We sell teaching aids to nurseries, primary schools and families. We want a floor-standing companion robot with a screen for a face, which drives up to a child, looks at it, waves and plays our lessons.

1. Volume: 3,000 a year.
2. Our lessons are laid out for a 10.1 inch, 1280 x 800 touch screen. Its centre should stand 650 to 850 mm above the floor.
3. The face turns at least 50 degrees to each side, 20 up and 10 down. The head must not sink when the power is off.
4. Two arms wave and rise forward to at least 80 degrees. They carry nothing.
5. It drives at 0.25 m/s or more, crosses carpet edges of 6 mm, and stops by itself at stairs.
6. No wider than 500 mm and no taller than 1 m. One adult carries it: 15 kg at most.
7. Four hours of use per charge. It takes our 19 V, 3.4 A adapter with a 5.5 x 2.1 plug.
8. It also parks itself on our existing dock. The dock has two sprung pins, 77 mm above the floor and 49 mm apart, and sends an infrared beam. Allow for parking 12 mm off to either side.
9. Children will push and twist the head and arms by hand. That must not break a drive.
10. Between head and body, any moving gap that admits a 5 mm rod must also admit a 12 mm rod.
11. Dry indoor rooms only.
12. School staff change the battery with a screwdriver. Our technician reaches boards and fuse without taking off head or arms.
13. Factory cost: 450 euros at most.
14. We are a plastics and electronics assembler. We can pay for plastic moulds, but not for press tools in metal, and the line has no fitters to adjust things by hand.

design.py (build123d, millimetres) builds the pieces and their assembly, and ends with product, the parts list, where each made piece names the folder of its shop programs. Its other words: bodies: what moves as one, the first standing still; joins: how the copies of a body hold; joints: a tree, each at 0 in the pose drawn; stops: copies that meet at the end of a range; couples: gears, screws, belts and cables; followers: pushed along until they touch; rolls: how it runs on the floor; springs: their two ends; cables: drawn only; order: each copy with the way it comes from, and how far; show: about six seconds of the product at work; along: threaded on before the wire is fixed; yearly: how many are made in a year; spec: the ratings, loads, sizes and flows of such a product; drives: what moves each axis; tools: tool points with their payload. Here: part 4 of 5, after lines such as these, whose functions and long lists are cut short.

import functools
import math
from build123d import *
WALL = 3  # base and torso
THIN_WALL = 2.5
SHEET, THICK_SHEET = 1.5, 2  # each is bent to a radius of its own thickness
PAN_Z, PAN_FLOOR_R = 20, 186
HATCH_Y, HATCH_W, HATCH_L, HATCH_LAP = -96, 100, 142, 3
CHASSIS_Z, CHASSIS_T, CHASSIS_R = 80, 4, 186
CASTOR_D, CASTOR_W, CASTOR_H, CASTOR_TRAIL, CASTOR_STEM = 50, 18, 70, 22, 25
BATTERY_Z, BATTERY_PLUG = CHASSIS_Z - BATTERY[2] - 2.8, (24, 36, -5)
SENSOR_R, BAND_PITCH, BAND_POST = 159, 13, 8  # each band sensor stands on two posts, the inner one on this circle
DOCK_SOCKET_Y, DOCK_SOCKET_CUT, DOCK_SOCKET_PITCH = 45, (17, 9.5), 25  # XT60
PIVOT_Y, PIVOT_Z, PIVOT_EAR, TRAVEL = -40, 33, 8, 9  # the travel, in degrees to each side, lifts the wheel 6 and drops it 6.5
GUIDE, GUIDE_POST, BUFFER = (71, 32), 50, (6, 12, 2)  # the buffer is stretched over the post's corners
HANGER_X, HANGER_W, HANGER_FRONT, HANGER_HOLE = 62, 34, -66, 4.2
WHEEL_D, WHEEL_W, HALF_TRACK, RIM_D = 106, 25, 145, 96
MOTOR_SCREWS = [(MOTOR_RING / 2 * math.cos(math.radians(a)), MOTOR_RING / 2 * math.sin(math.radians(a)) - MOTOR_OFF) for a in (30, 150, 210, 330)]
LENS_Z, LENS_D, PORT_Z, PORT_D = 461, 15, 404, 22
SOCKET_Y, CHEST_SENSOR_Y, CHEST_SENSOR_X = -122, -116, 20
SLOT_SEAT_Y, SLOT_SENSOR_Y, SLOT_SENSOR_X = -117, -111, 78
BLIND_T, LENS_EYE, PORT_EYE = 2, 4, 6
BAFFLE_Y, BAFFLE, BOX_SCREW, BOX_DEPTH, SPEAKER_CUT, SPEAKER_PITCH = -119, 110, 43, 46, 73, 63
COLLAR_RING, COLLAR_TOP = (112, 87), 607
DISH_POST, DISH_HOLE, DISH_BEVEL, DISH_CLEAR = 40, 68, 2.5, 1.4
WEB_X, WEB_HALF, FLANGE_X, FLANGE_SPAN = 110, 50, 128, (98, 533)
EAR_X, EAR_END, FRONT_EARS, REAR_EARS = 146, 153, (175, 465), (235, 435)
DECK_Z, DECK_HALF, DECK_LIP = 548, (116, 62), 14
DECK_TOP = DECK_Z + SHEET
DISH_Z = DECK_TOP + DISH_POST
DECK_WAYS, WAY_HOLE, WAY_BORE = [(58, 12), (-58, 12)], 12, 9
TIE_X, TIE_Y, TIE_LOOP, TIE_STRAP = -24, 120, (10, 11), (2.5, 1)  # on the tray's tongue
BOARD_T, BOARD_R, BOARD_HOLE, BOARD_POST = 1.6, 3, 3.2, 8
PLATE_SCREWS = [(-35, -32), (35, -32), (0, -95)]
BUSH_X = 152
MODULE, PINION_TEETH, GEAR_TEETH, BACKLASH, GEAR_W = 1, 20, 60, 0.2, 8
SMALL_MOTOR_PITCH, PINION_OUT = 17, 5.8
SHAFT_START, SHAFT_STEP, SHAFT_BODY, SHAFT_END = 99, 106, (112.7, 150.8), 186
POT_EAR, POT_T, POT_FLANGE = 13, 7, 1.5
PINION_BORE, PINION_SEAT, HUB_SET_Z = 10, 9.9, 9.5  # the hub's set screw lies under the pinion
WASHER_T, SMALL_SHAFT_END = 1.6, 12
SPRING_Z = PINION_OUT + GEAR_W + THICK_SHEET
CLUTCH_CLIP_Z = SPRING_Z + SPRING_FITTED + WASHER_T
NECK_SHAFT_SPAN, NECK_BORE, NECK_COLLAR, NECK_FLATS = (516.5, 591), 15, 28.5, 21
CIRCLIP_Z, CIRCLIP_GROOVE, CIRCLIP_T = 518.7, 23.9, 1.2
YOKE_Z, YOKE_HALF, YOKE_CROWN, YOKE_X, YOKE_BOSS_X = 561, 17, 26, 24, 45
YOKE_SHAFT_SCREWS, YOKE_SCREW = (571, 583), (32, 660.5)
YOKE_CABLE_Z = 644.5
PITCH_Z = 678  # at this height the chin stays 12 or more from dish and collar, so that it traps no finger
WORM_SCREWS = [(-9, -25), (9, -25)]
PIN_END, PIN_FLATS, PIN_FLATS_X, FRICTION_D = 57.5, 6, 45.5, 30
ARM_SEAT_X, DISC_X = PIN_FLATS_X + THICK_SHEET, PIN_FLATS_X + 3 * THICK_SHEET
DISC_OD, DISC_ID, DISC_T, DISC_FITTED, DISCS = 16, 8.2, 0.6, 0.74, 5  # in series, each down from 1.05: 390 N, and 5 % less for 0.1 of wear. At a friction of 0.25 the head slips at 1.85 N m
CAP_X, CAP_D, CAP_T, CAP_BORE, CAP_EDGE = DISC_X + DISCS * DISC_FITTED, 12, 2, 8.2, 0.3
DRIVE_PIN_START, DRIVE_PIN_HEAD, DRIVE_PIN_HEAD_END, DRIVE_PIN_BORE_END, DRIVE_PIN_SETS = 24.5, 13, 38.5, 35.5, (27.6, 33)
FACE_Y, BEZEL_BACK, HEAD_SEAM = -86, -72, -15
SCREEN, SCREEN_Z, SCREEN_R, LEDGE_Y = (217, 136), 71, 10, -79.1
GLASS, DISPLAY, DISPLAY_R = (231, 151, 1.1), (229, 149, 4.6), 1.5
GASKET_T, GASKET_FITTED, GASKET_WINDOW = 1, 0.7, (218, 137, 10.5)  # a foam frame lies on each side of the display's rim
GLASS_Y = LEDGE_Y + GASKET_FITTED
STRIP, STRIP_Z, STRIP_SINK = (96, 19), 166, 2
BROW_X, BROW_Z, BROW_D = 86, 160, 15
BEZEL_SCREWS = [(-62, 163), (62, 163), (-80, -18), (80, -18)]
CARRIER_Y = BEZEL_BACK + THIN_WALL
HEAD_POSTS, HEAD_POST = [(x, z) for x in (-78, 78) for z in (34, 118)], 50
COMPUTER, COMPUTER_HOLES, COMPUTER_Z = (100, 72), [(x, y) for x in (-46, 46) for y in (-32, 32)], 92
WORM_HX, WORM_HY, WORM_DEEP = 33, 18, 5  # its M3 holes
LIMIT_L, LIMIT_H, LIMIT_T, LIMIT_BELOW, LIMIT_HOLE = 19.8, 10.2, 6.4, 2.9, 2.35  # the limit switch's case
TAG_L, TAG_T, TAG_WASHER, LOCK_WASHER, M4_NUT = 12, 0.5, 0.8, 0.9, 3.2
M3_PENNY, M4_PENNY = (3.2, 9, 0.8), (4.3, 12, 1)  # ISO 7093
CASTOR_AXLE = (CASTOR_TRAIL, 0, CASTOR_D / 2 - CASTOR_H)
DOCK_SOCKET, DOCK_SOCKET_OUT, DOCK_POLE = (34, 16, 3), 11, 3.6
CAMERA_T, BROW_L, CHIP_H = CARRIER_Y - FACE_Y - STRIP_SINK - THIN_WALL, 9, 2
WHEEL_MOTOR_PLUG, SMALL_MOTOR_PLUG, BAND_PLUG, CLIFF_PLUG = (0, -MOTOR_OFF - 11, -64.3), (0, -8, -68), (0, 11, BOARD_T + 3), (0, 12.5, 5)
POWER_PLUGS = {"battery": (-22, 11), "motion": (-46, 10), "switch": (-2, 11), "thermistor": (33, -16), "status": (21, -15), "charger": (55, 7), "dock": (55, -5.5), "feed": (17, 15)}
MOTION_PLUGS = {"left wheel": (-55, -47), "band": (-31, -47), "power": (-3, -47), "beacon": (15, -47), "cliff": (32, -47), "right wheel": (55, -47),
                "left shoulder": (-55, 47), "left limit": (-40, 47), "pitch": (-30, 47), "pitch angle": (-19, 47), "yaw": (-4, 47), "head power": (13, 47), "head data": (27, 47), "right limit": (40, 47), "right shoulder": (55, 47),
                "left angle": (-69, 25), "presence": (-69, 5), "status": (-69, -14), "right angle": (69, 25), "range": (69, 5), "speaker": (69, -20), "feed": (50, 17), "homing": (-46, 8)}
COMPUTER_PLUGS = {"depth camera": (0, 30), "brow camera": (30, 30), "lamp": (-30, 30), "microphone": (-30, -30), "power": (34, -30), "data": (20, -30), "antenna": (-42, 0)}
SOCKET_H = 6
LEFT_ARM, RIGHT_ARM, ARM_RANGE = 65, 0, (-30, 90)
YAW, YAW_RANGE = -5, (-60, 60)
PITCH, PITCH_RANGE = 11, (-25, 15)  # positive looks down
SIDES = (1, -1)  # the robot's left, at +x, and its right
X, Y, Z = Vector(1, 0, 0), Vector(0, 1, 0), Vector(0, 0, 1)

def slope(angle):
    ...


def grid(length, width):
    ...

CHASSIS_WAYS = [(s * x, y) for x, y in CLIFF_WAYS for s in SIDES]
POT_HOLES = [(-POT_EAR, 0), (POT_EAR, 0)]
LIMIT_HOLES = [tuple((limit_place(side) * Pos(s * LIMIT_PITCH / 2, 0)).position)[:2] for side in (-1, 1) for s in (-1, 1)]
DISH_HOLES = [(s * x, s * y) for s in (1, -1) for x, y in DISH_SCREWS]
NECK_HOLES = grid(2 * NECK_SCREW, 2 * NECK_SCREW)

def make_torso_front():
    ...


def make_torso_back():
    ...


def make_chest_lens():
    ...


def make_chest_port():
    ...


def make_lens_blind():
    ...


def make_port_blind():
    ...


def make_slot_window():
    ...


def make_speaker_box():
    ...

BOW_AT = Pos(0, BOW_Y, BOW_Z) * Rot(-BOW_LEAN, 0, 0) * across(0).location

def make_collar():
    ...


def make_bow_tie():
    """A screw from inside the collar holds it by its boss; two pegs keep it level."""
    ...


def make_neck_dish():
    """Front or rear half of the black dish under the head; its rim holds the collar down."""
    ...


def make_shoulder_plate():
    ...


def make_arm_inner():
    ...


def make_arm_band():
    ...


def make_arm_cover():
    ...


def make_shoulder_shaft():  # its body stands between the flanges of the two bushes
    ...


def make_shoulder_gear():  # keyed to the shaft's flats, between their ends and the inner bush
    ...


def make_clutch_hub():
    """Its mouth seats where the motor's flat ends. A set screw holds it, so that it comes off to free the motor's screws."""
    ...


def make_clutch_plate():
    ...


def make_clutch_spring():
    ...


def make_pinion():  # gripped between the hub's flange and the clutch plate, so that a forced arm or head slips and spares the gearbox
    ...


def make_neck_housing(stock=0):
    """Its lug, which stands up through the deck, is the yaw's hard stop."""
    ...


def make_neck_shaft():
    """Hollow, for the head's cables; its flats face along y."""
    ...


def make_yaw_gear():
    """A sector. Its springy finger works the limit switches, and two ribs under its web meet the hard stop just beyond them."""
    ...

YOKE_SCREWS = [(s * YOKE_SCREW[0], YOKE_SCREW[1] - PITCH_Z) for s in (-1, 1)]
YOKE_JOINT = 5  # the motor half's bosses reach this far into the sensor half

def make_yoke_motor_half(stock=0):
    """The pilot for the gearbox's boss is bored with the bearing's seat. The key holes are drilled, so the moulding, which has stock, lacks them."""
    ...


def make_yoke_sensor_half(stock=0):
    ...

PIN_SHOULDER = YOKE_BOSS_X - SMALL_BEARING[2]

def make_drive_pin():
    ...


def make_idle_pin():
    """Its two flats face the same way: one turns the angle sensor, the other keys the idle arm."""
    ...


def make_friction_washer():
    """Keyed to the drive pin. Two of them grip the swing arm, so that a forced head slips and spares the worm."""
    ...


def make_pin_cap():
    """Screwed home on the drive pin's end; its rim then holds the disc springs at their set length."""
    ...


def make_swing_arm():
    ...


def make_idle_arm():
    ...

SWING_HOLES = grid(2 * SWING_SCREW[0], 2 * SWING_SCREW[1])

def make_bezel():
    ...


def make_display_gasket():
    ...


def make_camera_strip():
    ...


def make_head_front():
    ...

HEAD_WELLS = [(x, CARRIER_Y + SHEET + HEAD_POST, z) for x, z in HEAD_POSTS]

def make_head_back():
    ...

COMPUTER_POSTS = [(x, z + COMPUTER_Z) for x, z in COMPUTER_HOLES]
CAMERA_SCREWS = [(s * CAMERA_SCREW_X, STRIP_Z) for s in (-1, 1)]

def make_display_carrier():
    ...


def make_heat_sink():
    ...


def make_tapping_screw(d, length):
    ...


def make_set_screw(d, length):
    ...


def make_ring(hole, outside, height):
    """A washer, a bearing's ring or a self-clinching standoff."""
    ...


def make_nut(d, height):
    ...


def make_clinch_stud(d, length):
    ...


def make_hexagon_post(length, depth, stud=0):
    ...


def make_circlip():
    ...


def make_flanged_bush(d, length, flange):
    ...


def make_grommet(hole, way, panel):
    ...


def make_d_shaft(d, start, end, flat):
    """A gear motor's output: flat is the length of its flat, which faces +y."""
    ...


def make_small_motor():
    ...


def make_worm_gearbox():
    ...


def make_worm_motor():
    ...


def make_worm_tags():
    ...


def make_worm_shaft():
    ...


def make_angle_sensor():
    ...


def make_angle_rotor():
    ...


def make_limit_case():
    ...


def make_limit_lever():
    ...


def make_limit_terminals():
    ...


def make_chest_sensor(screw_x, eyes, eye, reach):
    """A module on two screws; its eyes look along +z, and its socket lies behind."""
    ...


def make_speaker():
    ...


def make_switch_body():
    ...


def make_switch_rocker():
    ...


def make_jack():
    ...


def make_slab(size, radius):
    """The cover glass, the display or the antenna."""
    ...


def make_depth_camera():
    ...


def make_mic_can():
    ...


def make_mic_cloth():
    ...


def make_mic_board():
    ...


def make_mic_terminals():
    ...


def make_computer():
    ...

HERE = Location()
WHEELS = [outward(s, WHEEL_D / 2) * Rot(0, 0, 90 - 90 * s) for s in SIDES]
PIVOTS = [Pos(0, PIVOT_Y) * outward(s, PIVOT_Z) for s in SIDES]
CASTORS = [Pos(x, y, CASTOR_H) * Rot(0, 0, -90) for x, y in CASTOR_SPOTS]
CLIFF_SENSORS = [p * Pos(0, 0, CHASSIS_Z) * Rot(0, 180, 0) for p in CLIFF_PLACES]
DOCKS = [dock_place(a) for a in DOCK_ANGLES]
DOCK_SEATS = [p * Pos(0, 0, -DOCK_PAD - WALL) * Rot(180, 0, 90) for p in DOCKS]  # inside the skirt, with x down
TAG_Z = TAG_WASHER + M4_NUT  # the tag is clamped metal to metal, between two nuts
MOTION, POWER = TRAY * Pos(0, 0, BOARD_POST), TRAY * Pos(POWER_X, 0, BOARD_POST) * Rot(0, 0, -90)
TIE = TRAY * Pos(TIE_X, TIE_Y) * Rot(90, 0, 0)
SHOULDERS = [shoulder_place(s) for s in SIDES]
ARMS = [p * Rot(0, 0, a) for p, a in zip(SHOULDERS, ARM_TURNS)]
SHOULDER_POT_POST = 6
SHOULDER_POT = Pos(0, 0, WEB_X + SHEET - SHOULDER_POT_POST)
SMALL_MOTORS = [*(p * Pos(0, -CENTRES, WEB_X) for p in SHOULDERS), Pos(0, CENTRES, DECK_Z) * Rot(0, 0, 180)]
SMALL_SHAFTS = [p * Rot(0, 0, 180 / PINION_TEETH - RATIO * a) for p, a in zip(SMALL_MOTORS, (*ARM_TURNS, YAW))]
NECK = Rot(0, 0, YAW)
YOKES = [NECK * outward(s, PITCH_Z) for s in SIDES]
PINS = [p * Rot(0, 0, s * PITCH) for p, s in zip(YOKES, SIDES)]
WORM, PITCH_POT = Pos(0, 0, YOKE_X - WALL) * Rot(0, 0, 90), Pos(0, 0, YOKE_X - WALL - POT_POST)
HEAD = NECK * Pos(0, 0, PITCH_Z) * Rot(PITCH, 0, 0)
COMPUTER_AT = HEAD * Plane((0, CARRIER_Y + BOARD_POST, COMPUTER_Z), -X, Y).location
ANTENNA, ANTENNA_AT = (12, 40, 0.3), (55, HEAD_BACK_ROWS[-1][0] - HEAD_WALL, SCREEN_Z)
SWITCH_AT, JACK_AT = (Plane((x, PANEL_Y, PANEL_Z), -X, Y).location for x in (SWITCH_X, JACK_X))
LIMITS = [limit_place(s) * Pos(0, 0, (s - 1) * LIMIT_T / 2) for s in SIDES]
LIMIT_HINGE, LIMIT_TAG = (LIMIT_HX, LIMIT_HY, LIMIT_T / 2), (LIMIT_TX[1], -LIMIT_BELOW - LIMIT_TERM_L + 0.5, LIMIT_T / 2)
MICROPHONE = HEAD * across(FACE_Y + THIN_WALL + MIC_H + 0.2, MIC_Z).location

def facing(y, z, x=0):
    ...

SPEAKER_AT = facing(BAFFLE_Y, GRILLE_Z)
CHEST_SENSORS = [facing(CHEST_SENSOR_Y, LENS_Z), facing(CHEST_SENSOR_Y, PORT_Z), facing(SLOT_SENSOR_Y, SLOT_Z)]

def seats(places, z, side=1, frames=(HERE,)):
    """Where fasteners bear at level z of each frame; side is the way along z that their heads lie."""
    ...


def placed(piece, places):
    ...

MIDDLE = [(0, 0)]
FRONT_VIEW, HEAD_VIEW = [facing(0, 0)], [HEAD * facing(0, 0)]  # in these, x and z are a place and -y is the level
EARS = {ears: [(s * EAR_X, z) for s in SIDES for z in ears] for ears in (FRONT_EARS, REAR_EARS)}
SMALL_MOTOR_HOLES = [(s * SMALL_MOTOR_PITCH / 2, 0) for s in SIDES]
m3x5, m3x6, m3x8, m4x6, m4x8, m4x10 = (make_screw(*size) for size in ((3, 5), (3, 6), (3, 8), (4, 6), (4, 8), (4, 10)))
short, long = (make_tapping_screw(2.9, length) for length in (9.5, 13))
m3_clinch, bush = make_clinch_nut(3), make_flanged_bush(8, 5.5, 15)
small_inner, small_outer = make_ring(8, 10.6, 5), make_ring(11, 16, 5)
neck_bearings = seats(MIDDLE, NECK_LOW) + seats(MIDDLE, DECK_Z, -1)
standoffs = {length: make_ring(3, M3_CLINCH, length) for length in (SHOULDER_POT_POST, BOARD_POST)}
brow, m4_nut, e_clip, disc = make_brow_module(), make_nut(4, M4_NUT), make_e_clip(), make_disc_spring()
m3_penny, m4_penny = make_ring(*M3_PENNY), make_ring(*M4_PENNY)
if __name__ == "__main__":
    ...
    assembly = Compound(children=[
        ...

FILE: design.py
        *placed(make_grommet(WAY_HOLE, WAY_BORE, SHEET), seats(DECK_WAYS, DECK_TOP)),  # Deck grommet

        *placed(make_small_motor(), SMALL_MOTORS),  # Gear motor
        *placed(make_d_shaft(4, -5.9, SMALL_SHAFT_END, 8), SMALL_SHAFTS),  # Gear motor shaft
        *placed(m3x5, seats(SMALL_MOTOR_HOLES, SHEET, 1, SMALL_MOTORS)),  # Gear motor screw
        *placed(make_clutch_hub(), SMALL_SHAFTS),  # Clutch hub
        *placed(make_set_screw(3, 3), [p * Plane((0, 4.5, HUB_SET_Z), z_dir=Y).location for p in SMALL_SHAFTS]),  # Hub set screw

        *placed(make_pinion(), seats(MIDDLE, PINION_OUT, 1, SMALL_SHAFTS)),  # Pinion
        *placed(make_clutch_plate(), seats(MIDDLE, PINION_OUT + GEAR_W, 1, SMALL_SHAFTS)),  # Clutch plate
        *placed(make_clutch_spring(), seats(MIDDLE, SPRING_Z, 1, SMALL_SHAFTS)),  # Clutch spring
        *placed(make_ring(8.4, 16, WASHER_T), seats(MIDDLE, CLUTCH_CLIP_Z, -1, SMALL_SHAFTS)),  # Spring washer
        *placed(e_clip, seats(MIDDLE, CLUTCH_CLIP_Z, 1, SMALL_SHAFTS)),  # Shaft clip
        *placed(bush, seats(MIDDLE, WEB_X + SHEET, 1, SHOULDERS)),  # Inner bush
        *placed(make_flanged_bush(10, 7, 18), seats(MIDDLE, BUSH_X, -1, SHOULDERS)),  # Outer bush
        *placed(make_shoulder_shaft(), ARMS),  # Shoulder shaft
        *placed(make_shoulder_gear(), ARMS),  # Shoulder gear
        *placed(standoffs[SHOULDER_POT_POST], seats(POT_HOLES, WEB_X + SHEET, -1, SHOULDERS)),  # Sensor standoff
        *placed(make_angle_sensor(), [*(p * SHOULDER_POT for p in SHOULDERS), YOKES[1] * PITCH_POT]),  # Angle sensor
        *placed(make_angle_rotor(), [*(p * SHOULDER_POT for p in ARMS), PINS[1] * PITCH_POT]),  # Angle rotor
        *placed(m3x5, seats(POT_HOLES, -POT_FLANGE, -1, [p * SHOULDER_POT for p in SHOULDERS])),  # Shoulder sensor screw
        *placed(make_shoulder_plate(), SHOULDERS),  # Shoulder plate
        *placed(m3x6, seats(PLATE_SCREWS, WEB_X + SHEET + THIN_WALL, 1, SHOULDERS)),  # Plate screw
        *placed(make_arm_inner(), ARMS),  # Arm inner
        *placed(m4x10, seats(MIDDLE, SHAFT_END + THIN_WALL, 1, ARMS)),  # Arm screw
        *placed(make_arm_band(), ARMS),  # Arm band
        *placed(make_arm_cover(), ARMS),  # Arm cover

        HERE * make_torso_front(),  # Torso front-1
        *placed(make_tapping_screw(3.5, 22), seats(EARS[FRONT_EARS], WEB_HALF - SHEET, -1, FRONT_VIEW)),  # Front screw
        facing(SOCKET_Y, LENS_Z) * make_chest_lens(),  # Chest lens-1
        facing(SOCKET_Y, PORT_Z) * make_chest_port(),  # Chest port-1
        HERE * make_slot_window(),  # Slot window-1
        facing(SOCKET_Y, LENS_Z) * Plane.YZ.location * make_lens_blind(),  # Lens blind-1
        facing(SOCKET_Y, PORT_Z) * Plane.YZ.location * make_port_blind(),  # Port blind-1
        CHEST_SENSORS[0] * make_chest_sensor(CHEST_SENSOR_X, [s * (LENS_EYE + BLIND_T) / 2 for s in SIDES], LENS_EYE, 4),  # Presence sensor-1
        CHEST_SENSORS[1] * make_chest_sensor(CHEST_SENSOR_X, [s * (PORT_EYE + BLIND_T) / 2 for s in SIDES], PORT_EYE, 4),  # Range sensor-1
        CHEST_SENSORS[2] * make_chest_sensor(SLOT_SENSOR_X, [-48, -24, 0, 24, 48], 5, 8),  # Beacon sensor-1
        *placed(short, [p * Pos(s * x, 0, -BOARD_T) * Rot(180, 0, 0) for p, x in zip(CHEST_SENSORS, (CHEST_SENSOR_X, CHEST_SENSOR_X, SLOT_SENSOR_X)) for s in SIDES]),  # Chest sensor screw
        SPEAKER_AT * make_speaker_box(),  # Speaker box-1
        SPEAKER_AT * make_speaker(),  # Loudspeaker-1
        *placed(short, seats(grid(SPEAKER_PITCH, SPEAKER_PITCH), 0.8, 1, [SPEAKER_AT])),  # Speaker screw
        *placed(short, seats(grid(2 * BOX_SCREW, 2 * BOX_SCREW), -THIN_WALL, -1, [SPEAKER_AT])),  # Box screw
        HERE * make_torso_back(),  # Torso back-1
        *placed(m3x6, seats(EARS[REAR_EARS], -WEB_HALF - THIN_WALL, -1, FRONT_VIEW)),  # Back screw
        SWITCH_AT * make_switch_body(),  # Power switch-1
        SWITCH_AT * make_switch_rocker(),  # Switch rocker-1
        JACK_AT * make_jack(),  # Charging jack-1
        JACK_AT * Pos(0, 0, -THIN_WALL - 4) * make_nut(8, 4),  # Jack nut-1
        HERE * make_collar(),  # Collar-1
        BOW_AT * make_bow_tie(),  # Bow tie-1
        *placed(m3_penny, seats(MIDDLE, -WALL, -1, [BOW_AT])),  # Bow washer
        *placed(make_tapping_screw(2.9, 6.5), seats(MIDDLE, -WALL - M3_PENNY[2], -1, [BOW_AT])),  # Bow screw
        *placed(make_neck_dish(), [HERE, Rot(0, 0, 180)]),  # Neck dish
        *placed(m3_clinch, seats(DISH_HOLES, DECK_Z, -1)),  # Dish nut
        *placed(make_hexagon_post(DISH_POST, 6, 6), seats(DISH_HOLES, DECK_TOP)),  # Dish post
        *placed(m3x6, seats(DISH_HOLES, DISH_Z + THIN_WALL)),  # Dish screw

        HERE * make_neck_housing(),  # Neck housing-1
        *placed(short, seats(NECK_HOLES, DECK_TOP)),  # Neck screw
        *placed(make_ring(25, 28.8, 7), neck_bearings),  # Neck bearing inner
        *placed(make_ring(29.3, 37, 7), neck_bearings),  # Neck bearing outer
        NECK * Rot(0, 0, 90) * make_neck_shaft(),  # Neck shaft-1
        NECK * Pos(0, 0, CIRCLIP_Z) * make_circlip(),  # Circlip-1
        NECK * make_yaw_gear(),  # Yaw gear-1
        *placed(make_limit_case(), LIMITS),  # Limit switch
        *placed(make_limit_terminals(), LIMITS),  # Limit terminals
        *placed(make_limit_lever(), LIMITS),  # Limit lever
        *placed(make_tapping_screw(2.2, 9.5), seats(LIMIT_HOLES[::-1], DECK_TOP + LIMIT_T)),  # Limit screw
        YOKES[0] * make_yoke_motor_half(),  # Yoke motor half-1
        YOKES[1] * make_yoke_sensor_half(),  # Yoke sensor half-1
        *placed(m3x6, seats([(0, z - PITCH_Z) for z in YOKE_SHAFT_SCREWS], NECK_FLATS / 2 + WALL, 1, YOKES)),  # Yoke foot screw
        *placed(long, seats(YOKE_SCREWS, YOKE_JOINT + THIN_WALL, 1, YOKES[1:])),  # Yoke screw
        YOKES[0] * WORM * make_worm_gearbox(),  # Pitch gearbox-1
        YOKES[0] * WORM * make_worm_motor(),  # Pitch motor-1
        YOKES[0] * WORM * make_worm_tags(),  # Pitch motor tags-1
        PINS[0] * WORM * make_worm_shaft(),  # Pitch motor shaft-1
        *placed(m3x6, seats(WORM_SCREWS, YOKE_X, 1, YOKES[:1])),  # Pitch motor screw
        PINS[0] * make_drive_pin(),  # Drive pin-1
        *placed(make_set_screw(4, 4), [PINS[0] * Plane((0, DRIVE_PIN_HEAD / 2, z), z_dir=Y).location for z in DRIVE_PIN_SETS]),  # Pin set screw
        PINS[1] * make_idle_pin(),  # Idle pin-1
        *placed(small_inner, seats(MIDDLE, PIN_SHOULDER, 1, YOKES)),  # Pitch bearing inner
        *placed(small_outer, seats(MIDDLE, PIN_SHOULDER, 1, YOKES)),  # Pitch bearing outer
        *placed(short, seats(POT_HOLES, -POT_FLANGE, -1, [YOKES[1] * PITCH_POT])),  # Pitch sensor screw
        HEAD * make_swing_arm(),  # Swing arm-1
        *placed(make_friction_washer(), seats(MIDDLE, PIN_FLATS_X, 1, PINS[:1]) + seats(MIDDLE, DISC_X, -1, PINS[:1])),  # Friction washer
        *placed(disc, [seat for k in range(DISCS) for seat in seats(MIDDLE, DISC_X + (k + k % 2) * DISC_FITTED, 1 - 2 * (k % 2), PINS[:1])]),  # Disc spring
        PINS[0] * make_pin_cap(),  # Pin cap-1
        HEAD * Rot(0, 180, 0) * make_idle_arm(),  # Idle arm-1
        PINS[1] * Pos(0, 0, ARM_SEAT_X + THICK_SHEET) * m4_penny,  # Idle washer-1
        *placed(m4x8, [PINS[0] * Pos(0, 0, PIN_END + CAP_T), PINS[1] * Pos(0, 0, ARM_SEAT_X + THICK_SHEET + M4_PENNY[2])]),  # Pin screw

        HEAD * make_bezel(),  # Bezel-1
        HEAD * facing(FACE_Y + STRIP_SINK, STRIP_Z) * make_camera_strip(),  # Camera strip-1
        HEAD * facing(GLASS_Y, SCREEN_Z) * make_slab(GLASS, 3),  # Touch glass-1
        HEAD * facing(GLASS_Y + GLASS[2], SCREEN_Z) * make_slab(DISPLAY, DISPLAY_R),  # Display-1
        *placed(make_display_gasket(), [HEAD * facing(y + GASKET_T, SCREEN_Z) for y in (LEDGE_Y, GLASS_Y + GLASS[2] + DISPLAY[2])]),  # Display gasket
        HEAD * facing(FACE_Y + 2 + BROW_L, BROW_Z, -BROW_X) * brow,  # Brow camera-1
        HEAD * facing(FACE_Y + 2 + BROW_L, BROW_Z, BROW_X) * brow,  # Brow lamp-1
        MICROPHONE * make_mic_can(),  # Microphone-1
        MICROPHONE * make_mic_cloth(),  # Microphone cloth-1
        MICROPHONE * make_mic_board(),  # Microphone board-1
        MICROPHONE * make_mic_terminals(),  # Microphone terminals-1
        HEAD * make_head_front(),  # Head front-1
        HEAD * make_display_carrier(),  # Display carrier-1
        *placed(long, seats(BEZEL_SCREWS, -CARRIER_Y - SHEET, -1, HEAD_VIEW)),  # Bezel screw
        HEAD * facing(CARRIER_Y, STRIP_Z) * make_depth_camera(),  # Depth camera-1
        *placed(m3x5, seats(CAMERA_SCREWS, -CARRIER_Y - SHEET, -1, HEAD_VIEW)),  # Camera screw
        *placed(m3_clinch, seats(SWING_HOLES, -CARRIER_Y, 1, HEAD_VIEW)),  # Swing nut
        *placed(m3x5, seats(SWING_HOLES, -CARRIER_Y - SHEET - THICK_SHEET, -1, HEAD_VIEW)),  # Swing screw
        *placed(standoffs[BOARD_POST], seats(COMPUTER_POSTS, -CARRIER_Y, -1, HEAD_VIEW)),  # Computer standoff
        COMPUTER_AT * make_computer(),  # Computer-1
        *placed(m3x6, seats(COMPUTER_HOLES, BOARD_T, 1, [COMPUTER_AT])),  # Computer screw
        COMPUTER_AT * Pos(0, 0, BOARD_T + CHIP_H) * Rot(90, 0, 0) * make_heat_sink(),  # Heat sink-1
        *placed(make_hexagon_post(HEAD_POST, 8), seats(HEAD_POSTS, -CARRIER_Y - SHEET, -1, HEAD_VIEW)),  # Head post
        *placed(make_clinch_stud(3, 8), seats(HEAD_POSTS, -CARRIER_Y, -1, HEAD_VIEW)),  # Post stud
        HEAD * make_head_back(),  # Head back-1
        *placed(m3x8, seats(HEAD_POSTS, -HEAD_WELLS[0][1] - THIN_WALL, -1, HEAD_VIEW)),  # Head screw
        HEAD * Plane(ANTENNA_AT, -X, Y).location * make_slab(ANTENNA, 1),  # Antenna-1
    ])


# ---------------------------------------------------------------- the product


def made(material, finish, *names):
    return {name: {"folder": name.lower().replace(" ", "_"), "material": material, "finish": finish} for name in names}


def standard(code, finish, *names):
    return {name: {"bought": code, "finish": finish} for name in names}


def unit(sold_as, material, finish, grams, *threads):
    return {"bought": sold_as, "material": material, "finish": finish, "grams": grams, **({"threads": list(threads)} if threads else {})}


def thread(d, start, end, male=False):
    return {"male": male, "d": d, "pitch": {3: 0.5, 4: 0.7, 8: 1.25}[d], "from": list(start), "to": list(end)}


def post(length, depth, grams):
    return unit(f"male-female hexagon standoff M3 x {length} + 6, 5.5 across flats, brass", "brass", "brass", grams, thread(3, (0, 0, 0), (0, 0, -6), True), thread(3, (0, 0, length), (0, 0, length - depth)))


WHEEL_MOTOR = "gear motor 37 mm, 12 V, 60 rpm, 0.5 N m, encoder"
SMALL_MOTOR = "gear motor 25 mm, 12 V, 30 rpm, 0.4 N m, 1.1 A stalled, encoder"
WORM_MOTOR = "worm gear motor 12 V 6 rpm, 1.5 N m, 46 x 32, shaft 6 mm"
ANGLE_SENSOR = "hollow-shaft potentiometer 10k, endless, for a 4 mm D shaft"
LIMIT_SWITCH = "subminiature microswitch with lever, 20 x 10, 5 A, solder"
CASTOR = "swivel castor with rubber tyre, 50 x 18, stem M8 x 25, 40 kg"
ROCKER_SWITCH = "round rocker switch, hole 20, on-off, 10 A 250 V"
TOUCH_SCREEN = "10.1 inch IPS display 1280 x 800 with bonded touch glass, 5 V 3 W"
CAPSULE = "electret microphone capsule 6 x 2.7, solder pads, -42 dB"
ZINC = "zinc steel"

# Base band, chest lens, chest port and slot window are of a dyed PC that is clear to infrared
# Wheel, arm, pin, pivot, buffer, motor and set screws come with a patch of thread locker
PIECES = {
    **made("ABS", "white plastic", "Base pan", "Base cover", "Battery hatch", "Torso front", "Torso back", "Arm cover", "Head front", "Head back"),
    **made("ABS", "silver paint", "Collar", "Bezel", "Shoulder plate"),
    **made("ABS", "black plastic", "Arm band", "Neck dish", "Speaker box", "Wheel hub"),
    **made("ABS", "grey plastic", "Arm inner"),
    **made("ABS", "chrome", "Bow tie"),
    **made("PC", "black plastic", "Base band", "Chest port", "Slot window"),
    **made("PC", "grey plastic", "Chest lens"),
    **made("acrylic", "grey plastic", "Camera strip"),
    **made("PA6-GF30", "black plastic", "Axle housing", "Neck housing", "Yoke motor half", "Yoke sensor half"),
    **made("acetal (POM)", "ivory plastic", "Shoulder gear", "Yaw gear"),
    **made("sintered steel", "blackened steel", "Pinion", "Axle dog"),
    **made("brass C260", "brass", "Friction washer", "Clutch plate"),
    **made("brass C260", "nickel", "Dock plate"),
    **made("brass C360", "brass", "Clutch hub", "Pin cap"),
    **made("TPE", "black rubber", "Tyre"),
    **made("foam", "black foam", "Foam pad", "Display gasket"),
    **made("rubber EPDM", "black rubber", "Lens blind", "Port blind"),
    **made("mild steel S235", ZINC, "Chassis", "Left trailing arm", "Right trailing arm"),
    **made("structural steel S355", ZINC, "Deck"),
    **made("steel DC01", ZINC, "Left upright", "Right upright", "Board tray", "Battery strap", "Hanger", "Swing arm", "Idle arm"),
    **made("aluminium 5052-H32", "aluminium", "Display carrier"),
    **made("stainless steel 303", "stainless steel", "Axle", "Pivot pin", "Shoulder shaft", "Drive pin", "Idle pin"),
    **made("aluminium 6061-T6", "aluminium", "Neck shaft"),
    **made("aluminium 6063-T6", "black anodised aluminium", "Heat sink"),
    **made("spring steel", "spring steel", "Clutch spring", "Wheel spring"),
    **made("FR4", "green", "Power board", "Motion board"),
    **standard("ISO7045 M3x5", ZINC, "Strap screw", "Cliff screw", "Base sensor screw", "Buffer screw", "Tray screw", "Gear motor screw", "Shoulder sensor screw", "Camera screw", "Swing screw"),
    **standard("ISO7045 M3x6", ZINC, "Socket screw", "Wheel motor screw", "Power board screw", "Motion board screw", "Plate screw", "Back screw", "Dish screw", "Yoke foot screw", "Pitch motor screw", "Computer screw"),
    **standard("ISO7045 M3x8", ZINC, "Head screw"),
    **standard("ISO7045 M4x6", ZINC, "Hanger screw", "Deck screw"),
    **standard("ISO7045 M4x8", ZINC, "Pan screw", "Cover screw", "Pivot screw", "Pin screw"),
    **standard("ISO7045 M4x10", ZINC, "Wheel screw", "Arm screw"),
    **standard("TAPPING 2.2x9.5", ZINC, "Limit screw"),
    **standard("TAPPING 2.9x6.5", ZINC, "Bow screw"),
    **standard("TAPPING 2.9x9.5", ZINC, "Hatch screw", "Chest sensor screw", "Speaker screw", "Box screw", "Neck screw", "Pitch sensor screw"),
    **standard("TAPPING 2.9x13", ZINC, "Housing screw", "Yoke screw", "Bezel screw"),
    **standard("TAPPING 3.5x22", ZINC, "Front screw"),
    **standard("ISO4026 M3x3", "blackened steel", "Hub set screw"),
    **standard("ISO4026 M4x4", "blackened steel", "Pin set screw"),
    **standard("STUD M3x8", ZINC, "Post stud"),
    **standard("STUD M4x10", ZINC, "Foot stud"),
    **standard("STUD M4x15", ZINC, "Dock stud"),
    **standard("ISO4032 M4", ZINC, "Foot nut", "Dock nut", "Tag nut"),
    **standard("ISO7089 M4", ZINC, "Dock washer"),
    **standard("ISO4032 M8", ZINC, "Castor nut"),
    **standard("ISO4035 M8x1", "nickel", "Jack nut"),
    **standard("ISO7089 M8", ZINC, "Spring washer"),
    **standard("DIN6799 6", "blackened steel", "Shaft clip", "Pivot clip"),
    **standard("CLINCH M3", ZINC, "Plate nut", "Ear nut", "Tray nut", "Dish nut", "Swing nut"),
    **standard("CLINCH M4", ZINC, "Deck nut"),
    **standard("STANDOFF M3x6", ZINC, "Sensor standoff"),
    **standard("STANDOFF M3x8", ZINC, "Motion standoff", "Power standoff", "Computer standoff"),
    **standard("BEARING 688", "steel", "Axle bearing inner", "Axle bearing outer", "Pitch bearing inner", "Pitch bearing outer"),
    **standard("BEARING 6805", "steel", "Neck bearing inner", "Neck bearing outer"),
    **standard("JACK 5.5x2.1", "nickel", "Charging jack"),
    **{name: unit("large or penny washer ISO7093 M3, 9 x 0.8, zinc steel", "mild steel", ZINC, 0.35) for name in ("Buffer washer", "Bow washer")},
    **{name: unit("large or penny washer ISO7093 M4, 12 x 1, zinc steel", "mild steel", ZINC, 0.77) for name in ("Pivot washer", "Idle washer")},
    "Tag washer": unit("spring lock washer M4, DIN 127 B, 4.1 x 7.6 x 0.9", ZINC, ZINC, 0.186),
    "Buffer": unit("rubber washer 6 x 12 x 2, 70 Shore A", "rubber NBR", "black rubber", 0.2),
    "Dock socket": unit("XT60 panel socket with flange, 2 poles, 30 A", "pa66", "yellow plastic", 6),
    "Dock tag": unit("solder tag M4, tinned brass 0.5", "brass", "tin", 0.3),
    "Disc spring": {**unit("disc spring DIN 2093 B, 16 x 8.2 x 0.6, 410 N", "spring steel 51CrV4", "phosphated, dark grey", 0.7), "flexible": True},
    **{name: {**unit("cable tie 2.5 x 100, nylon, 80 N", "pa66", "black plastic", 0.3), "flexible": True} for name in ("Cable tie", "Lead tie")},
    "Circlip": {**unit("shaft circlip DIN 471 25 x 1.2, groove 23.9 x 1.3", "spring steel", "blackened spring steel", 1.8), "flexible": True},
    **{name: unit("flanged plain bush 8 x 10 x 5.5, flange 15, plastic", "filled pa6 with solid lubricant", "dark grey plastic", 0.37) for name in ("Inner bush", "Hanger bush")},
    "Outer bush": unit("flanged plain bush 10 x 12 x 7, flange 18, plastic", "filled pa6 with solid lubricant", "dark grey plastic", 0.56),
    "Main grommet": {**unit("rubber grommet for a 35 mm hole, 35 x 28, 4 mm panel", "rubber", "black rubber", 4), "flexible": True},
    "Chassis grommet": {**unit("rubber grommet for a 12 mm hole, 12 x 9, 4 mm panel", "rubber", "black rubber", 0.8), "flexible": True},
    "Deck grommet": {**unit("rubber grommet for a 12 mm hole, 12 x 9, 1.5 mm panel", "rubber", "black rubber", 0.7), "flexible": True},
    "Guide post": post(GUIDE_POST, 6, 11),
    "Band post": post(BAND_POST, 5, 1.8),
    "Dish post": post(DISH_POST, 6, 8.8),
    "Head post": unit("hexagon standoff M3 x 50, female-female, 5.5 across flats, brass", "brass", "brass", 10.4, thread(3, (0, 0, 0.6), (0, 0, 8)), thread(3, (0, 0, HEAD_POST - 0.6), (0, 0, HEAD_POST - 8))),
    "Castor head": unit(CASTOR, ZINC, ZINC, 38, thread(8, (0, 0, 0), (0, 0, CASTOR_STEM), True)),
    "Castor fork": unit(CASTOR, ZINC, ZINC, 57),
    "Castor wheel": unit(CASTOR, "rubber", "dark grey rubber", 32),
    "Castor spacer": unit("aluminium round spacer M8 x 10, plain, outside 16", "aluminium", "aluminium", 3.9),
    "Wheel motor": unit(WHEEL_MOTOR, "steel", ZINC, 170, *(thread(3, (x, y, 0), (x, y, -4)) for x, y in MOTOR_SCREWS)),
    "Wheel motor shaft": unit(WHEEL_MOTOR, "steel", "steel", 7),
    "Gear motor": unit(SMALL_MOTOR, "steel", ZINC, 105, *(thread(3, (x, y, 0), (x, y, -5)) for x, y in SMALL_MOTOR_HOLES)),
    "Gear motor shaft": unit(SMALL_MOTOR, "steel", "steel", 2),
    "Pitch gearbox": unit(WORM_MOTOR, "zinc alloy", "zinc alloy", 95, *(thread(3, (x, y, 0), (x, y, -WORM_DEEP)) for x in (-25, 8) for y in (-9, 9))),
    "Pitch motor": unit(WORM_MOTOR, "nickel steel", "nickel", 52),
    "Pitch motor tags": unit(WORM_MOTOR, "brass", "brass", 0.22),
    "Pitch motor shaft": unit(WORM_MOTOR, "steel", "steel", 8.6),
    "Angle sensor": unit(ANGLE_SENSOR, "pbt", "blue plastic", 3),
    "Angle rotor": unit(ANGLE_SENSOR, "acetal", "white plastic", 0.6),
    "Limit switch": unit(LIMIT_SWITCH, "pbt", "black plastic", 1.3),
    "Limit terminals": unit(LIMIT_SWITCH, "brass", "silver-plated", 0.28),
    "Limit lever": unit(LIMIT_SWITCH, "stainless steel 301", "stainless steel", 0.15),
    "Power switch": unit(ROCKER_SWITCH, "pa6", "black plastic", 4.1),
    "Switch rocker": unit(ROCKER_SWITCH, "pc", "black plastic", 1.6),
    "Battery": unit("lithium-ion pack 3S2P 21700, 11.1 V 10 Ah, with protection board, 10k thermistor and XT30 (2+2) socket", "lithium-ion cells", "blue plastic", 460),
    "Cliff sensor": unit("infrared triangulating distance sensor, 40 to 300 mm, analogue output, 5 V 12 mA", "abs", "black plastic", 3.5),
    "Obstacle sensor": unit("infrared obstacle sensor module, 5 V 20 mA", "glass epoxy board", "blue", 4),
    "Homing sensor": unit("infrared beacon receiver module, two eyes and a vane, 38 kHz, 5 V 5 mA", "glass epoxy board", "green", 5),
    "Presence sensor": unit("infrared proximity sensor module, 940 nm, 5 V 20 mA", "glass epoxy board", "green", 4),
    "Range sensor": unit("time-of-flight range sensor module, 5 V 20 mA", "glass epoxy board", "green", 4),
    "Beacon sensor": unit("infrared receiver bar for beacon and remote control, 5 V 10 mA", "glass epoxy board", "green", 14),
    "Loudspeaker": unit("full-range loudspeaker 78 x 78 x 34, 4 ohm, 10 W", ZINC, "black paint", 177),
    "Touch glass": unit(TOUCH_SCREEN, "glass", "clear", 96),
    "Display": unit(TOUCH_SCREEN, "glass and steel", "#c9a98a plastic", 190),
    "Depth camera": unit("structured-light depth camera module, USB, 5 V 2 W", "aluminium", "black plastic", 38, *(thread(3, (x, 0, 0), (x, 0, 5)) for x, _ in CAMERA_SCREWS)),
    "Brow camera": unit("USB camera module 15 mm, 5 megapixel, 5 V 0.8 W", "pc", "black plastic", 3),
    "Brow lamp": unit("LED fill lamp module 15 mm, 5 V 0.3 W", "pc", "white plastic", 2),
    "Microphone": unit(CAPSULE, "aluminium", "aluminium", 0.16),
    "Microphone cloth": unit(CAPSULE, "polyester cloth", "black", 0.001),
    "Microphone board": unit(CAPSULE, "glass epoxy board", "green", 0.084),
    "Microphone terminals": unit(CAPSULE, "tinned copper", "tin", 0.004),
    "Computer": unit("Android single-board computer 100 x 72 with Wi-Fi, 5 V 5 W", "glass epoxy board", "green", 62),
    "Antenna": unit("adhesive Wi-Fi antenna 2.4 GHz, 40 x 12", "polyimide", "black plastic", 1),
}


def copies(name, count, lot=0):
    """The names of a piece's first so many copies, or of a later lot of as many."""
    return [f"{name}-{lot * count + k + 1}" for k in range(count)]


def each(k, *names):
    return [f"{name}-{k + 1}" for name in names]


def point(place, *local):
    return [round(v, 2) for v in (place * Pos(*local)).position]


def heading(place, way=Z):
    return [round(v, 4) + 0 for v in (place * Pos(way)).position - place.position]


HANDS = ("left", "right")
CASTOR_NAMES = ("right front", "left front", "right rear", "left rear")
CAPSULE_COPIES = each(0, "Microphone", "Microphone cloth", "Microphone board", "Microphone terminals")
WORM_COPIES = each(0, "Pitch gearbox", "Pitch motor", "Pitch motor tags")
FACE_COPIES = [*CAPSULE_COPIES, *each(0, "Bezel", "Camera strip", "Touch glass", "Display", "Brow camera", "Brow lamp", "Head front", "Display carrier", "Depth camera", "Computer", "Heat sink"), *copies("Display gasket", 2), *copies("Camera screw", 2),
               *(copy for name in ("Bezel screw", "Swing nut", "Computer standoff", "Computer screw", "Head post", "Post stud") for copy in copies(name, 4))]
BODIES = {
    "frame": ["Chassis-1"],
    **{f"{hand} drive": [f"{hand.title()} trailing arm-1", *each(k, "Pivot pin", "Pivot washer", "Pivot screw", "Pivot clip", "Wheel motor", "Axle housing", "Axle bearing outer"), *each(k + 2, "Axle bearing outer"),
                         *copies("Wheel motor screw", 4, k), *copies("Housing screw", 4, k)] for k, hand in enumerate(HANDS)},
    **{f"{hand} wheel": [*each(k, "Wheel motor shaft", "Axle", "Axle dog", "Wheel hub", "Tyre", "Wheel screw"), f"Axle bearing inner-{k + 1}", f"Axle bearing inner-{k + 3}"] for k, hand in enumerate(HANDS)},
    **{f"{name} castor": each(k, "Castor fork") for k, name in enumerate(CASTOR_NAMES)},
    **{f"{name} castor wheel": each(k, "Castor wheel") for k, name in enumerate(CASTOR_NAMES)},
    **{f"{hand} arm": each(k, "Shoulder shaft", "Shoulder gear", "Angle rotor", "Arm inner", "Arm screw", "Arm band", "Arm cover") for k, hand in enumerate(HANDS)},
    **{f"{name} pinion": each(k, "Gear motor shaft", "Clutch hub", "Hub set screw", "Pinion", "Clutch plate", "Clutch spring", "Spring washer", "Shaft clip") for k, name in enumerate((*HANDS, "yaw"))},
    **{f"{hand} limit lever": each(k, "Limit lever") for k, hand in enumerate(HANDS)},
    "neck": [*each(0, "Neck shaft", "Circlip", "Yaw gear", "Yoke motor half", "Yoke sensor half"), *WORM_COPIES, "Angle sensor-3", *copies("Yoke foot screw", 4),
             *(copy for name in ("Neck bearing inner", "Yoke screw", "Pitch motor screw", "Pitch bearing outer", "Pitch sensor screw") for copy in copies(name, 2))],
    "head": [*FACE_COPIES, *each(0, "Pitch motor shaft", "Drive pin", "Swing arm", "Pin cap", "Idle pin", "Idle arm", "Idle washer", "Head back", "Antenna"), "Angle rotor-3", *copies("Swing screw", 4), *copies("Head screw", 4), *copies("Disc spring", DISCS),
             *(copy for name in ("Pin set screw", "Pitch bearing inner", "Friction washer", "Pin screw") for copy in copies(name, 2))],
    "rocker": ["Switch rocker-1"],
}


def joined(how, host, *names):
    return [[name, host, how] for name in names]


JOINS = [
    *joined("press", "Board tray-1", *copies("Motion standoff", 6), *copies("Power standoff", 4)), ["Cable tie-1", "Board tray-1", "tie"], *joined("tie", "Base pan-1", *copies("Lead tie", 2)),
    *joined("press", "Deck-1", *copies("Dish nut", 4)),
    *joined("press", "Neck housing-1", *copies("Neck bearing outer", 2)),
    *joined("press", "Neck shaft-1", *copies("Neck bearing inner", 2)),
    *joined("press", "Display carrier-1", *copies("Swing nut", 4), *copies("Computer standoff", 4), *copies("Post stud", 4)),
    *joined("press", "Yoke motor half-1", "Pitch bearing outer-1"), *joined("press", "Yoke sensor half-1", "Pitch bearing outer-2"),
    *joined("press", "Drive pin-1", "Pitch bearing inner-1"), *joined("press", "Idle pin-1", "Pitch bearing inner-2"),
    *joined("glue", "Chassis-1", *copies("Foam pad", 2)),
    *joined("glue", "Torso front-1", "Chest lens-1", "Chest port-1", "Slot window-1"),
    *joined("glue", "Bezel-1", "Camera strip-1", "Display gasket-1", "Brow camera-1", "Brow lamp-1", "Microphone-1"),
    ["Touch glass-1", "Display gasket-1", "glue"], ["Display gasket-2", "Display-1", "glue"], ["Heat sink-1", "Computer-1", "glue"], ["Antenna-1", "Head back-1", "glue"], ["Power switch-1", "Torso back-1", "snap"],
]
for k, hand in enumerate(HANDS):
    JOINS += [*joined("press", f"{hand.title()} upright-1", *copies("Plate nut", 3, k), *(copy for name in ("Foot stud", "Deck nut", "Ear nut", "Tray nut", "Sensor standoff") for copy in copies(name, 2, k)), *each(k, "Inner bush")),
              *joined("press", f"Axle housing-{k + 1}", f"Axle bearing outer-{k + 1}", f"Axle bearing outer-{k + 3}"), *joined("press", f"Axle-{k + 1}", f"Axle bearing inner-{k + 1}", f"Axle bearing inner-{k + 3}"),
              *joined("press", f"Hanger-{k + 1}", f"Hanger bush-{k + 1}", f"Hanger bush-{k + 3}"), each(k, "Dock stud", "Dock plate") + ["press"],
              each(k, "Outer bush", "Shoulder plate") + ["press"], each(k, "Tyre", "Wheel hub") + ["overmould"], each(k, "Arm band", "Arm inner") + ["snap"], each(k, "Arm cover", "Arm band") + ["glue"]]


def hinge(name, on, moves, place, way=Z, local=(0, 0, 0), **more):
    return {"name": name, "type": "hinge", "on": on, "moves": moves, "at": point(place, *local), "axis": heading(place, way), **more}


def from_pose(limits, pose):
    return [limit - pose for limit in limits]


JOINTS = [
    *(hinge(f"{hand} suspension", "frame", f"{hand} drive", p, s * Z, (0, 0, HANGER_X), range=[-TRAVEL, TRAVEL], holds_by="load", lifted=True) for hand, p, s in zip(HANDS, PIVOTS, SIDES)),  # the floor sets them
    *(hinge(f"{hand} wheel", f"{hand} drive", f"{hand} wheel", p, s * Z, (0, 0, HALF_TRACK)) for hand, p, s in zip(HANDS, WHEELS, SIDES)),
    *(hinge(f"{hand} shoulder", "frame", f"{hand} arm", p, -s * Z, (0, 0, WEB_X), range=from_pose(ARM_RANGE, pose)) for hand, p, s, pose in zip(HANDS, SHOULDERS, SIDES, (LEFT_ARM, RIGHT_ARM))),
    hinge("head yaw", "frame", "neck", NECK, Z, (0, 0, DECK_Z), range=from_pose(YAW_RANGE, YAW)),
    hinge("head pitch", "neck", "head", HEAD, X, range=from_pose(PITCH_RANGE, PITCH)),
    *(hinge(f"{name} pinion", "frame", f"{name} pinion", p, way) for name, p, way in zip((*HANDS, "yaw"), SMALL_MOTORS, (-Z, Z, Z))),
    *(hinge(f"{name} castor swivel", "frame", f"{name} castor", p) for name, p in zip(CASTOR_NAMES, CASTORS)),
    *(hinge(f"{name} castor roll", f"{name} castor", f"{name} castor wheel", p, Y, CASTOR_AXLE) for name, p in zip(CASTOR_NAMES, CASTORS)),
    *(hinge(f"{hand} limit", "frame", f"{hand} limit lever", p, -Z, LIMIT_HINGE, range=[0, 10.5]) for hand, p in zip(HANDS, LIMITS)),
    hinge("power switch", "frame", "rocker", SWITCH_AT, -X, range=[0, 20], holds_by=["Switch rocker-1", "Power switch-1"]),
]


def put(way, travel, *names):
    return {"put": list(names), "from": list(way), "travel": travel}


def group(name, first, *steps):
    return {"group": name, "steps": [{"put": first}, *steps]}


ABOVE, BELOW, AHEAD, BEHIND = [0, 0, 1], [0, 0, -1], [0, -1, 0], [0, 1, 0]


def drive_steps(k):
    hand, out, inward = HANDS[k], heading(WHEELS[k]), heading(WHEELS[k], -Z)
    # The axle stands on its head on the press's anvil. A split ring backs the first bearing's outer ring while the housing goes on; the second bearing is pressed by both rings
    return [group(f"{hand} housing", each(k, "Axle"), put(out, 40, *each(k, "Axle bearing inner", "Axle bearing outer")), put(out, 65, *each(k, "Axle housing")), put(out, 25, *each(k + 2, "Axle bearing inner", "Axle bearing outer"))),
            group(f"{hand} hanger", each(k, "Hanger"), put(out, 12, *each(k, "Hanger bush")), put(inward, 12, *each(k + 2, "Hanger bush"))),
            group(f"{hand} wheel", each(k, "Wheel hub"), {"put": each(k, "Tyre"), "in_place": "poured"}),  # moulded over the hub
            group(f"{hand} drive", [f"{hand.title()} trailing arm-1"], put(inward, 12, *each(k, "Pivot pin")), put(out, 12, *each(k, "Pivot washer")), put(out, 15, *each(k, "Pivot screw")),
                  put(inward, 55, *each(k, "Wheel motor", "Wheel motor shaft")), put(out, 15, *copies("Wheel motor screw", 4, k)), put(out, 20, *each(k, "Axle dog")), put(out, 30, f"@{hand} housing"), put(inward, 20, *copies("Housing screw", 4, k)),
                  put(inward, 70, f"@{hand} hanger"), put(BELOW, 15, *each(k, "Pivot clip")), put(out, 30, f"@{hand} wheel"), put(out, 25, *each(k, "Wheel screw"))),
            put(BELOW, 15, *each(k, "Guide post")), put(BELOW, 55, *each(k, "Wheel spring")), put(BELOW, 110, f"@{hand} drive"), put(BELOW, 60, *copies("Hanger screw", 4, k)),
            *(put(BELOW, 15, *each(k, name)) for name in ("Buffer", "Buffer washer", "Buffer screw"))]


def castor_steps(k):
    name = f"{CASTOR_NAMES[k]} castor"
    return [group(name, each(k, "Castor head", "Castor fork", "Castor wheel"), put(ABOVE, 30, *each(k, "Castor spacer"))), put(BELOW, 30, f"@{name}"), put(ABOVE, 20, *each(k, "Castor nut"))]


def clutch_steps(k):
    out, side = heading(SMALL_SHAFTS[k]), heading(SMALL_SHAFTS[k], Y)
    return [put(out, 20, *each(k, "Clutch hub")), put(side, 10, *each(k, "Hub set screw")), *(put(out, 35, *each(k, piece)) for piece in ("Pinion", "Clutch plate", "Clutch spring", "Spring washer")), put(side, 15, *each(k, "Shaft clip"))]

def upright_steps(k):
    hand, out, inward = HANDS[k], heading(SHOULDERS[k]), heading(SHOULDERS[k], -Z)
    return [group(f"{hand} upright", [f"{hand.title()} upright-1"], put(inward, 10, *copies("Plate nut", 3, k)), put(ABOVE, 15, *copies("Foot stud", 2, k)), put(BELOW, 10, *copies("Deck nut", 2, k)), put(AHEAD, 10, *copies("Ear nut", 2, k), *copies("Tray nut", 2, k)),
                  put(out, 15, *copies("Sensor standoff", 2, k)), put(out, 15, *each(k, "Inner bush")), put(inward, 25, *each(k, "Gear motor", "Gear motor shaft")), put(out, 15, *copies("Gear motor screw", 2, k)), *clutch_steps(k),
                  group(f"{hand} shaft", each(k, "Shoulder shaft"), put(inward, 30, *each(k, "Shoulder gear"))), put(out, 30, f"@{hand} shaft"),
                  put(inward, 20, *each(k, "Angle sensor", "Angle rotor")), put(inward, 15, *copies("Shoulder sensor screw", 2, k))),
            put(ABOVE, 110, f"@{hand} upright"), put(BELOW, 15, *copies("Foot nut", 2, k))]


def dock_steps(k):
    out, inward = heading(DOCKS[k]), heading(DOCKS[k], -Z)
    return [group(f"{HANDS[k]} contact", each(k, "Dock plate"), put(out, 20, *each(k, "Dock stud"))), put(out, 20, f"@{HANDS[k]} contact"),
            *(put(inward, 15, *each(k, name)) for name in ("Dock washer", "Dock nut", "Dock tag", "Tag washer", "Tag nut"))]


def arm_steps(k):
    hand, out = HANDS[k], heading(SHOULDERS[k])
    return [group(f"{hand} plate", each(k, "Shoulder plate"), put(heading(SHOULDERS[k], -Z), 15, *each(k, "Outer bush"))), put(out, 80, f"@{hand} plate"), put(out, 70, *copies("Plate screw", 3, k)),
            put(out, 30, *each(k, "Arm inner")), put(out, 20, *each(k, "Arm screw")), put(out, 30, *each(k, "Arm band")), put(out, 30, *each(k, "Arm cover"))]


MOTOR_SIDE, SENSOR_SIDE, FACE_WAY, NAPE_WAY = heading(YOKES[0]), heading(YOKES[1]), heading(HEAD, -Y), heading(HEAD, Y)
ORDER = [
    {"put": ["Chassis-1"]}, put(ABOVE, 15, "Main grommet-1", *copies("Chassis grommet", 6)), put(BELOW, 15, "Dock socket-1"), put(BELOW, 15, *copies("Socket screw", 2)),
    put(BELOW, 15, *copies("Cliff sensor", 6)), put(BELOW, 15, *copies("Cliff screw", 12)), *(step for k in range(4) for step in castor_steps(k)),
    put(ABOVE, 15, *copies("Band post", 18)), put(ABOVE, 15, *copies("Obstacle sensor", 8), "Homing sensor-1"), put(ABOVE, 15, *copies("Base sensor screw", 18)),
    put(BELOW, 15, *copies("Foam pad", 2)), put(ABOVE, 60, "Base cover-1"), put(ABOVE, 100, *copies("Cover screw", 4)),
    *upright_steps(0), *upright_steps(1), *drive_steps(0), *drive_steps(1),
    group("skirt", ["Base pan-1"], *dock_steps(0), *dock_steps(1), {"put": copies("Lead tie", 2), "in_place": "tied"}, put(ABOVE, 20, "Base band-1")),
    put(BELOW, 110, "@skirt"), put(BELOW, 70, *copies("Pan screw", 4)),  # its leads are plugged into the dock socket as it goes on
    group("tray", ["Board tray-1"], put(AHEAD, 15, *copies("Motion standoff", 6), *copies("Power standoff", 4))), put(BEHIND, 30, "@tray"), put(BEHIND, 15, *copies("Tray screw", 4)),
    put(BEHIND, 15, "Motion board-1", "Power board-1"), put(BEHIND, 15, *copies("Motion board screw", 6), *copies("Power board screw", 4)),
    group("neck bearings", ["Neck shaft-1"], put(BELOW, 35, *each(1, "Neck bearing inner", "Neck bearing outer")), put(BELOW, 45, "Neck housing-1"),  # pressed as the axles are, with the shaft's top on the anvil
          put(BELOW, 15, *each(0, "Neck bearing inner", "Neck bearing outer")), put(BELOW, 10, "Circlip-1")),
    group("drive pin", ["Drive pin-1"], put(MOTOR_SIDE, 20, *each(0, "Pitch bearing inner", "Pitch bearing outer"))),
    group("motor half", ["Yoke motor half-1"], put(MOTOR_SIDE, 30, "@drive pin"), put(SENSOR_SIDE, 60, *WORM_COPIES, "Pitch motor shaft-1"), put(MOTOR_SIDE, 15, *copies("Pitch motor screw", 2)), put(heading(PINS[0], Y), 15, *copies("Pin set screw", 2))),
    group("sensor half", ["Yoke sensor half-1"], put(SENSOR_SIDE, 15, *each(1, "Pitch bearing inner", "Pitch bearing outer")), put(MOTOR_SIDE, 55, "Idle pin-1"), put(MOTOR_SIDE, 25, "Angle sensor-3", "Angle rotor-3"), put(MOTOR_SIDE, 25, *copies("Pitch sensor screw", 2))),
    group("neck", ["Deck-1"], put(BELOW, 10, *copies("Dish nut", 4)), put(ABOVE, 10, *copies("Deck grommet", 2)),
          put(BELOW, 25, *each(2, "Gear motor", "Gear motor shaft")), put(ABOVE, 15, *copies("Gear motor screw", 2, 2)), *clutch_steps(2), put(BELOW, 115, "@neck bearings"), put(ABOVE, 15, *copies("Neck screw", 4)), put(ABOVE, 50, "Yaw gear-1"),
          *(put(ABOVE, 15, *each(k, "Limit switch", "Limit terminals", "Limit lever")) for k in range(2)), put(ABOVE, 15, *copies("Limit screw", 4)),
          put(MOTOR_SIDE, 50, "@motor half"), put(MOTOR_SIDE, 25, *copies("Yoke foot screw", 2)), put(SENSOR_SIDE, 50, "@sensor half"), put(SENSOR_SIDE, 25, *copies("Yoke foot screw", 2, 1)), put(SENSOR_SIDE, 35, *copies("Yoke screw", 2))),
    put(ABOVE, 90, "@neck"), put(ABOVE, 15, *copies("Deck screw", 4)), put(ABOVE, 15, *copies("Dish post", 4)), {"put": ["Cable tie-1"], "in_place": "tied"},
    group("speaker", ["Speaker box-1"], put(AHEAD, 45, "Loudspeaker-1"), put(AHEAD, 15, *copies("Speaker screw", 4))),
    group("chest", ["Torso front-1"], put(BEHIND, 30, "Chest lens-1", "Chest port-1", "Slot window-1"), put(BEHIND, 20, "Lens blind-1", "Port blind-1"), put(BEHIND, 20, "Presence sensor-1", "Range sensor-1", "Beacon sensor-1"), put(BEHIND, 20, *copies("Chest sensor screw", 6)),
          put(BEHIND, 20, "@speaker"), put(BEHIND, 20, *copies("Box screw", 4))),
    put(AHEAD, 220, "@chest"), put(BEHIND, 30, *copies("Front screw", 4)),
    group("collar", ["Collar-1"], put(heading(BOW_AT), 20, "Bow tie-1"), *(put(heading(BOW_AT, -Z), 15, copy) for copy in each(0, "Bow washer", "Bow screw"))), put(ABOVE, 190, "@collar"),
    *({"put": each(k, "Neck dish"), "path": [[0, 0, COLLAR_TOP - DISH_Z + 1], [0, -s * 70, 0]]} for k, s in enumerate(SIDES)), put(ABOVE, 25, *copies("Dish screw", 4)),
    *(put(MOTOR_SIDE, 15, copy) for copy in ("Friction washer-1", "Swing arm-1", "Friction washer-2", *copies("Disc spring", DISCS), "Pin cap-1", "Pin screw-1")),
    *(put(SENSOR_SIDE, 15, copy) for copy in ("Idle arm-1", "Idle washer-1", "Pin screw-2")),
    group("carrier", ["Display carrier-1"], put(FACE_WAY, 15, *copies("Swing nut", 4), *copies("Computer standoff", 4), *copies("Post stud", 4)), put(NAPE_WAY, 15, *copies("Head post", 4)),
          put(FACE_WAY, 15, "Depth camera-1"), put(NAPE_WAY, 15, *copies("Camera screw", 2)), put(NAPE_WAY, 20, "Computer-1"), put(NAPE_WAY, 15, *copies("Computer screw", 4)), put(NAPE_WAY, 15, "Heat sink-1")),
    group("face", ["Bezel-1"], put(FACE_WAY, 10, "Camera strip-1"), put(NAPE_WAY, 20, "Brow camera-1", "Brow lamp-1"), put(NAPE_WAY, 20, *CAPSULE_COPIES), put(NAPE_WAY, 20, "Display gasket-1"), put(NAPE_WAY, 20, "Touch glass-1", "Display-1"),
          put(NAPE_WAY, 20, "Display gasket-2"), put(NAPE_WAY, 20, "Head front-1"), put(NAPE_WAY, 80, "@carrier"), put(NAPE_WAY, 20, *copies("Bezel screw", 4))),
    put(FACE_WAY, 70, "@face"), put(NAPE_WAY, 15, *copies("Swing screw", 4)),
    group("head back", ["Head back-1"], put(FACE_WAY, 100, "Antenna-1")), put(NAPE_WAY, 70, "@head back"), put(NAPE_WAY, 100, *copies("Head screw", 4)),
    *arm_steps(0), *arm_steps(1),
    group("back", ["Torso back-1"], put(BEHIND, 45, "Power switch-1", "Switch rocker-1"), put(BEHIND, 35, "Charging jack-1"), put(AHEAD, 20, "Jack nut-1")),
    put(BEHIND, 220, "@back"), put(BEHIND, 70, *copies("Back screw", 4)),  # comes off alone, to reach boards, fuse and plugs
    put(BELOW, 75, "Battery-1"), put(BELOW, 75, "Battery strap-1"), put(BELOW, 65, *copies("Strap screw", 4)), put(BELOW, 15, "Battery hatch-1"), put(BELOW, 15, *copies("Hatch screw", 2)),
]


def run(d, corners, body="frame", place=HERE):
    """Points of a cable along straight runs between the corners, round bends of four diameters or as near as the runs allow."""
    corners = [Vector(point(place, *corner)) for corner in corners]
    ways = [(b - a).normalized() for a, b in zip(corners, corners[1:])]
    room = [(b - a).length * (0.95 if k in (0, len(ways) - 1) else 0.49) for k, (a, b) in enumerate(zip(corners, corners[1:]))]
    points = [(corners[0], ways[0])]
    for k, (corner, u, v) in enumerate(zip(corners[1:], ways, ways[1:])):
        lead = min(max(4 * d, 14) * slope(u.get_angle(v) / 2), room[k], room[k + 1])
        points += [(corner - u * lead, u), (corner + v * lead, v)]
    return [[body, [round(c, 2) for c in at], [round(c, 3) for c in way]] for at, way in (*points, (corners[-1], ways[-1]))]


def cable(d, *runs, finish="black rubber"):
    return {"d": d, "finish": finish, "through": [spot for stretch in runs for spot in stretch]}


LOOM_Y, BASE_LOOM_Z = 88, 110  # the looms run at this depth, behind the motion board, and at this height over the chassis


def from_motion(plug, z=None, along=0):
    """Out of a socket of the motion board, so far along it, then up or down to that height."""
    x, y, level = point(MOTION * Pos(along, 0), *MOTION_PLUGS[plug], BOARD_T + SOCKET_H)
    return [(x, y, level), (x, LOOM_Y, level), *([(x, LOOM_Y, z)] if z else [])]


def from_power(plug, depth, z):
    """Out of a socket of the power board to that depth, then down."""
    x, y, level = point(POWER, *POWER_PLUGS[plug], BOARD_T + SOCKET_H)
    return [(x, y, level), (x, depth, level), (x, depth, z)]


def into_base(plug, x, y, z, along=0):
    """Down from the motion board through the base cover's window."""
    return [*from_motion(plug, 245, along), (x, y, 190), (x, y, z)]


def cliff_wire(k, along, start, *corners):
    """Down at start, over the chassis by these corners, and through its grommet to the sensor."""
    way, (x, y, z) = CHASSIS_WAYS[k], CLIFF_PLUG
    return wire(2, *into_base("cliff", *start, BASE_LOOM_Z, along), *((*corner, BASE_LOOM_Z) for corner in (*corners, way)), (*way, CHASSIS_Z - 11), point(CLIFF_SENSORS[k], x, y + 9, z), point(CLIFF_SENSORS[k], x, y, z))


def dock_wire(k):
    """From a tag through both ties to the plug. Its loop lets the pan come right off before the plug is pulled."""
    s, floor, tag = SIDES[k], PAN_Z + WALL + 1.3, point(DOCK_SEATS[k], TAG_L - 2, 0, TAG_Z + TAG_T)
    loop = [(1.3, 180, floor), (1.3, 76, floor), (36, 62, 28), (36, 22, 33), (10, 22, 38), (10, 70, 42), (DOCK_POLE, 70, 54), (DOCK_POLE, DOCK_SOCKET_Y, 54), (DOCK_POLE, DOCK_SOCKET_Y, CHASSIS_Z - DOCK_SOCKET_OUT)]
    return wire(2.5, tag, (tag[0], 187, 45), *((s * x, y, z) for x, y, z in loop), finish="red rubber")


def battery_wire(d, plug, depth, x):
    """Through the main grommet; its loop under the pack lets the plug be drawn out through the hatch."""
    u, v, w = point(Pos(-x / 2, HATCH_Y, BATTERY_Z), *BATTERY_PLUG)
    return wire(d, *from_power(plug, depth, 250), (x, 4, 185), (x, 4, 38), (x - 22, -55, 38), (x - 22, -135 + x, 38), (u, -135 + x, w), (u, v, w), finish="red rubber")


def to_computer(plug):
    x, y, z = point(HEAD.inverse() * COMPUTER_AT, *COMPUTER_PLUGS[plug], BOARD_T + SOCKET_H)
    return [(x, y + 16, z), (x, y, z)]


def wire(d, *corners, finish="black rubber"):
    return cable(d, run(d, corners), finish=finish)


def head_wire(d, *corners):
    return cable(d, run(d, corners, "head", HEAD))


def through_neck(d, plug, x, y, *corners):
    """From the motion board through the tie, up the neck shaft, in which it twists, and on in the yoke."""
    u, v, w = point(TIE, -0.75 * x, (TIE_LOOP[1] + SHEET) / 2 + 0.7 * y, 0)
    return run(d, [*from_motion(plug, 410), (u, v, w - 15), (u, v, w + 18), (x, y, 486), (x, y, 505)]) + run(d, [(x, y, NECK_SHAFT_SPAN[1] - 6), *corners], "neck", NECK)


def head_loom(d, plug, y, socket):
    """It leaves the yoke by the slot, and loops round behind the pitch pin."""
    x, depth, z = to_computer(socket)[0]
    return cable(d, through_neck(d, plug, -3, 0.7 * y, (-3, 0.7 * y, 596), (-10, y, 612), (-10, y, YOKE_CABLE_Z), (-YOKE_X - 2, y, YOKE_CABLE_Z)),
                 [["neck", point(NECK, -38 - y / 2, 24 + y, PITCH_Z - 22), heading(NECK, Vector(0, 0.6, 0.8))]], run(d, [(x, 6, z), to_computer(socket)[1]], "head", HEAD))
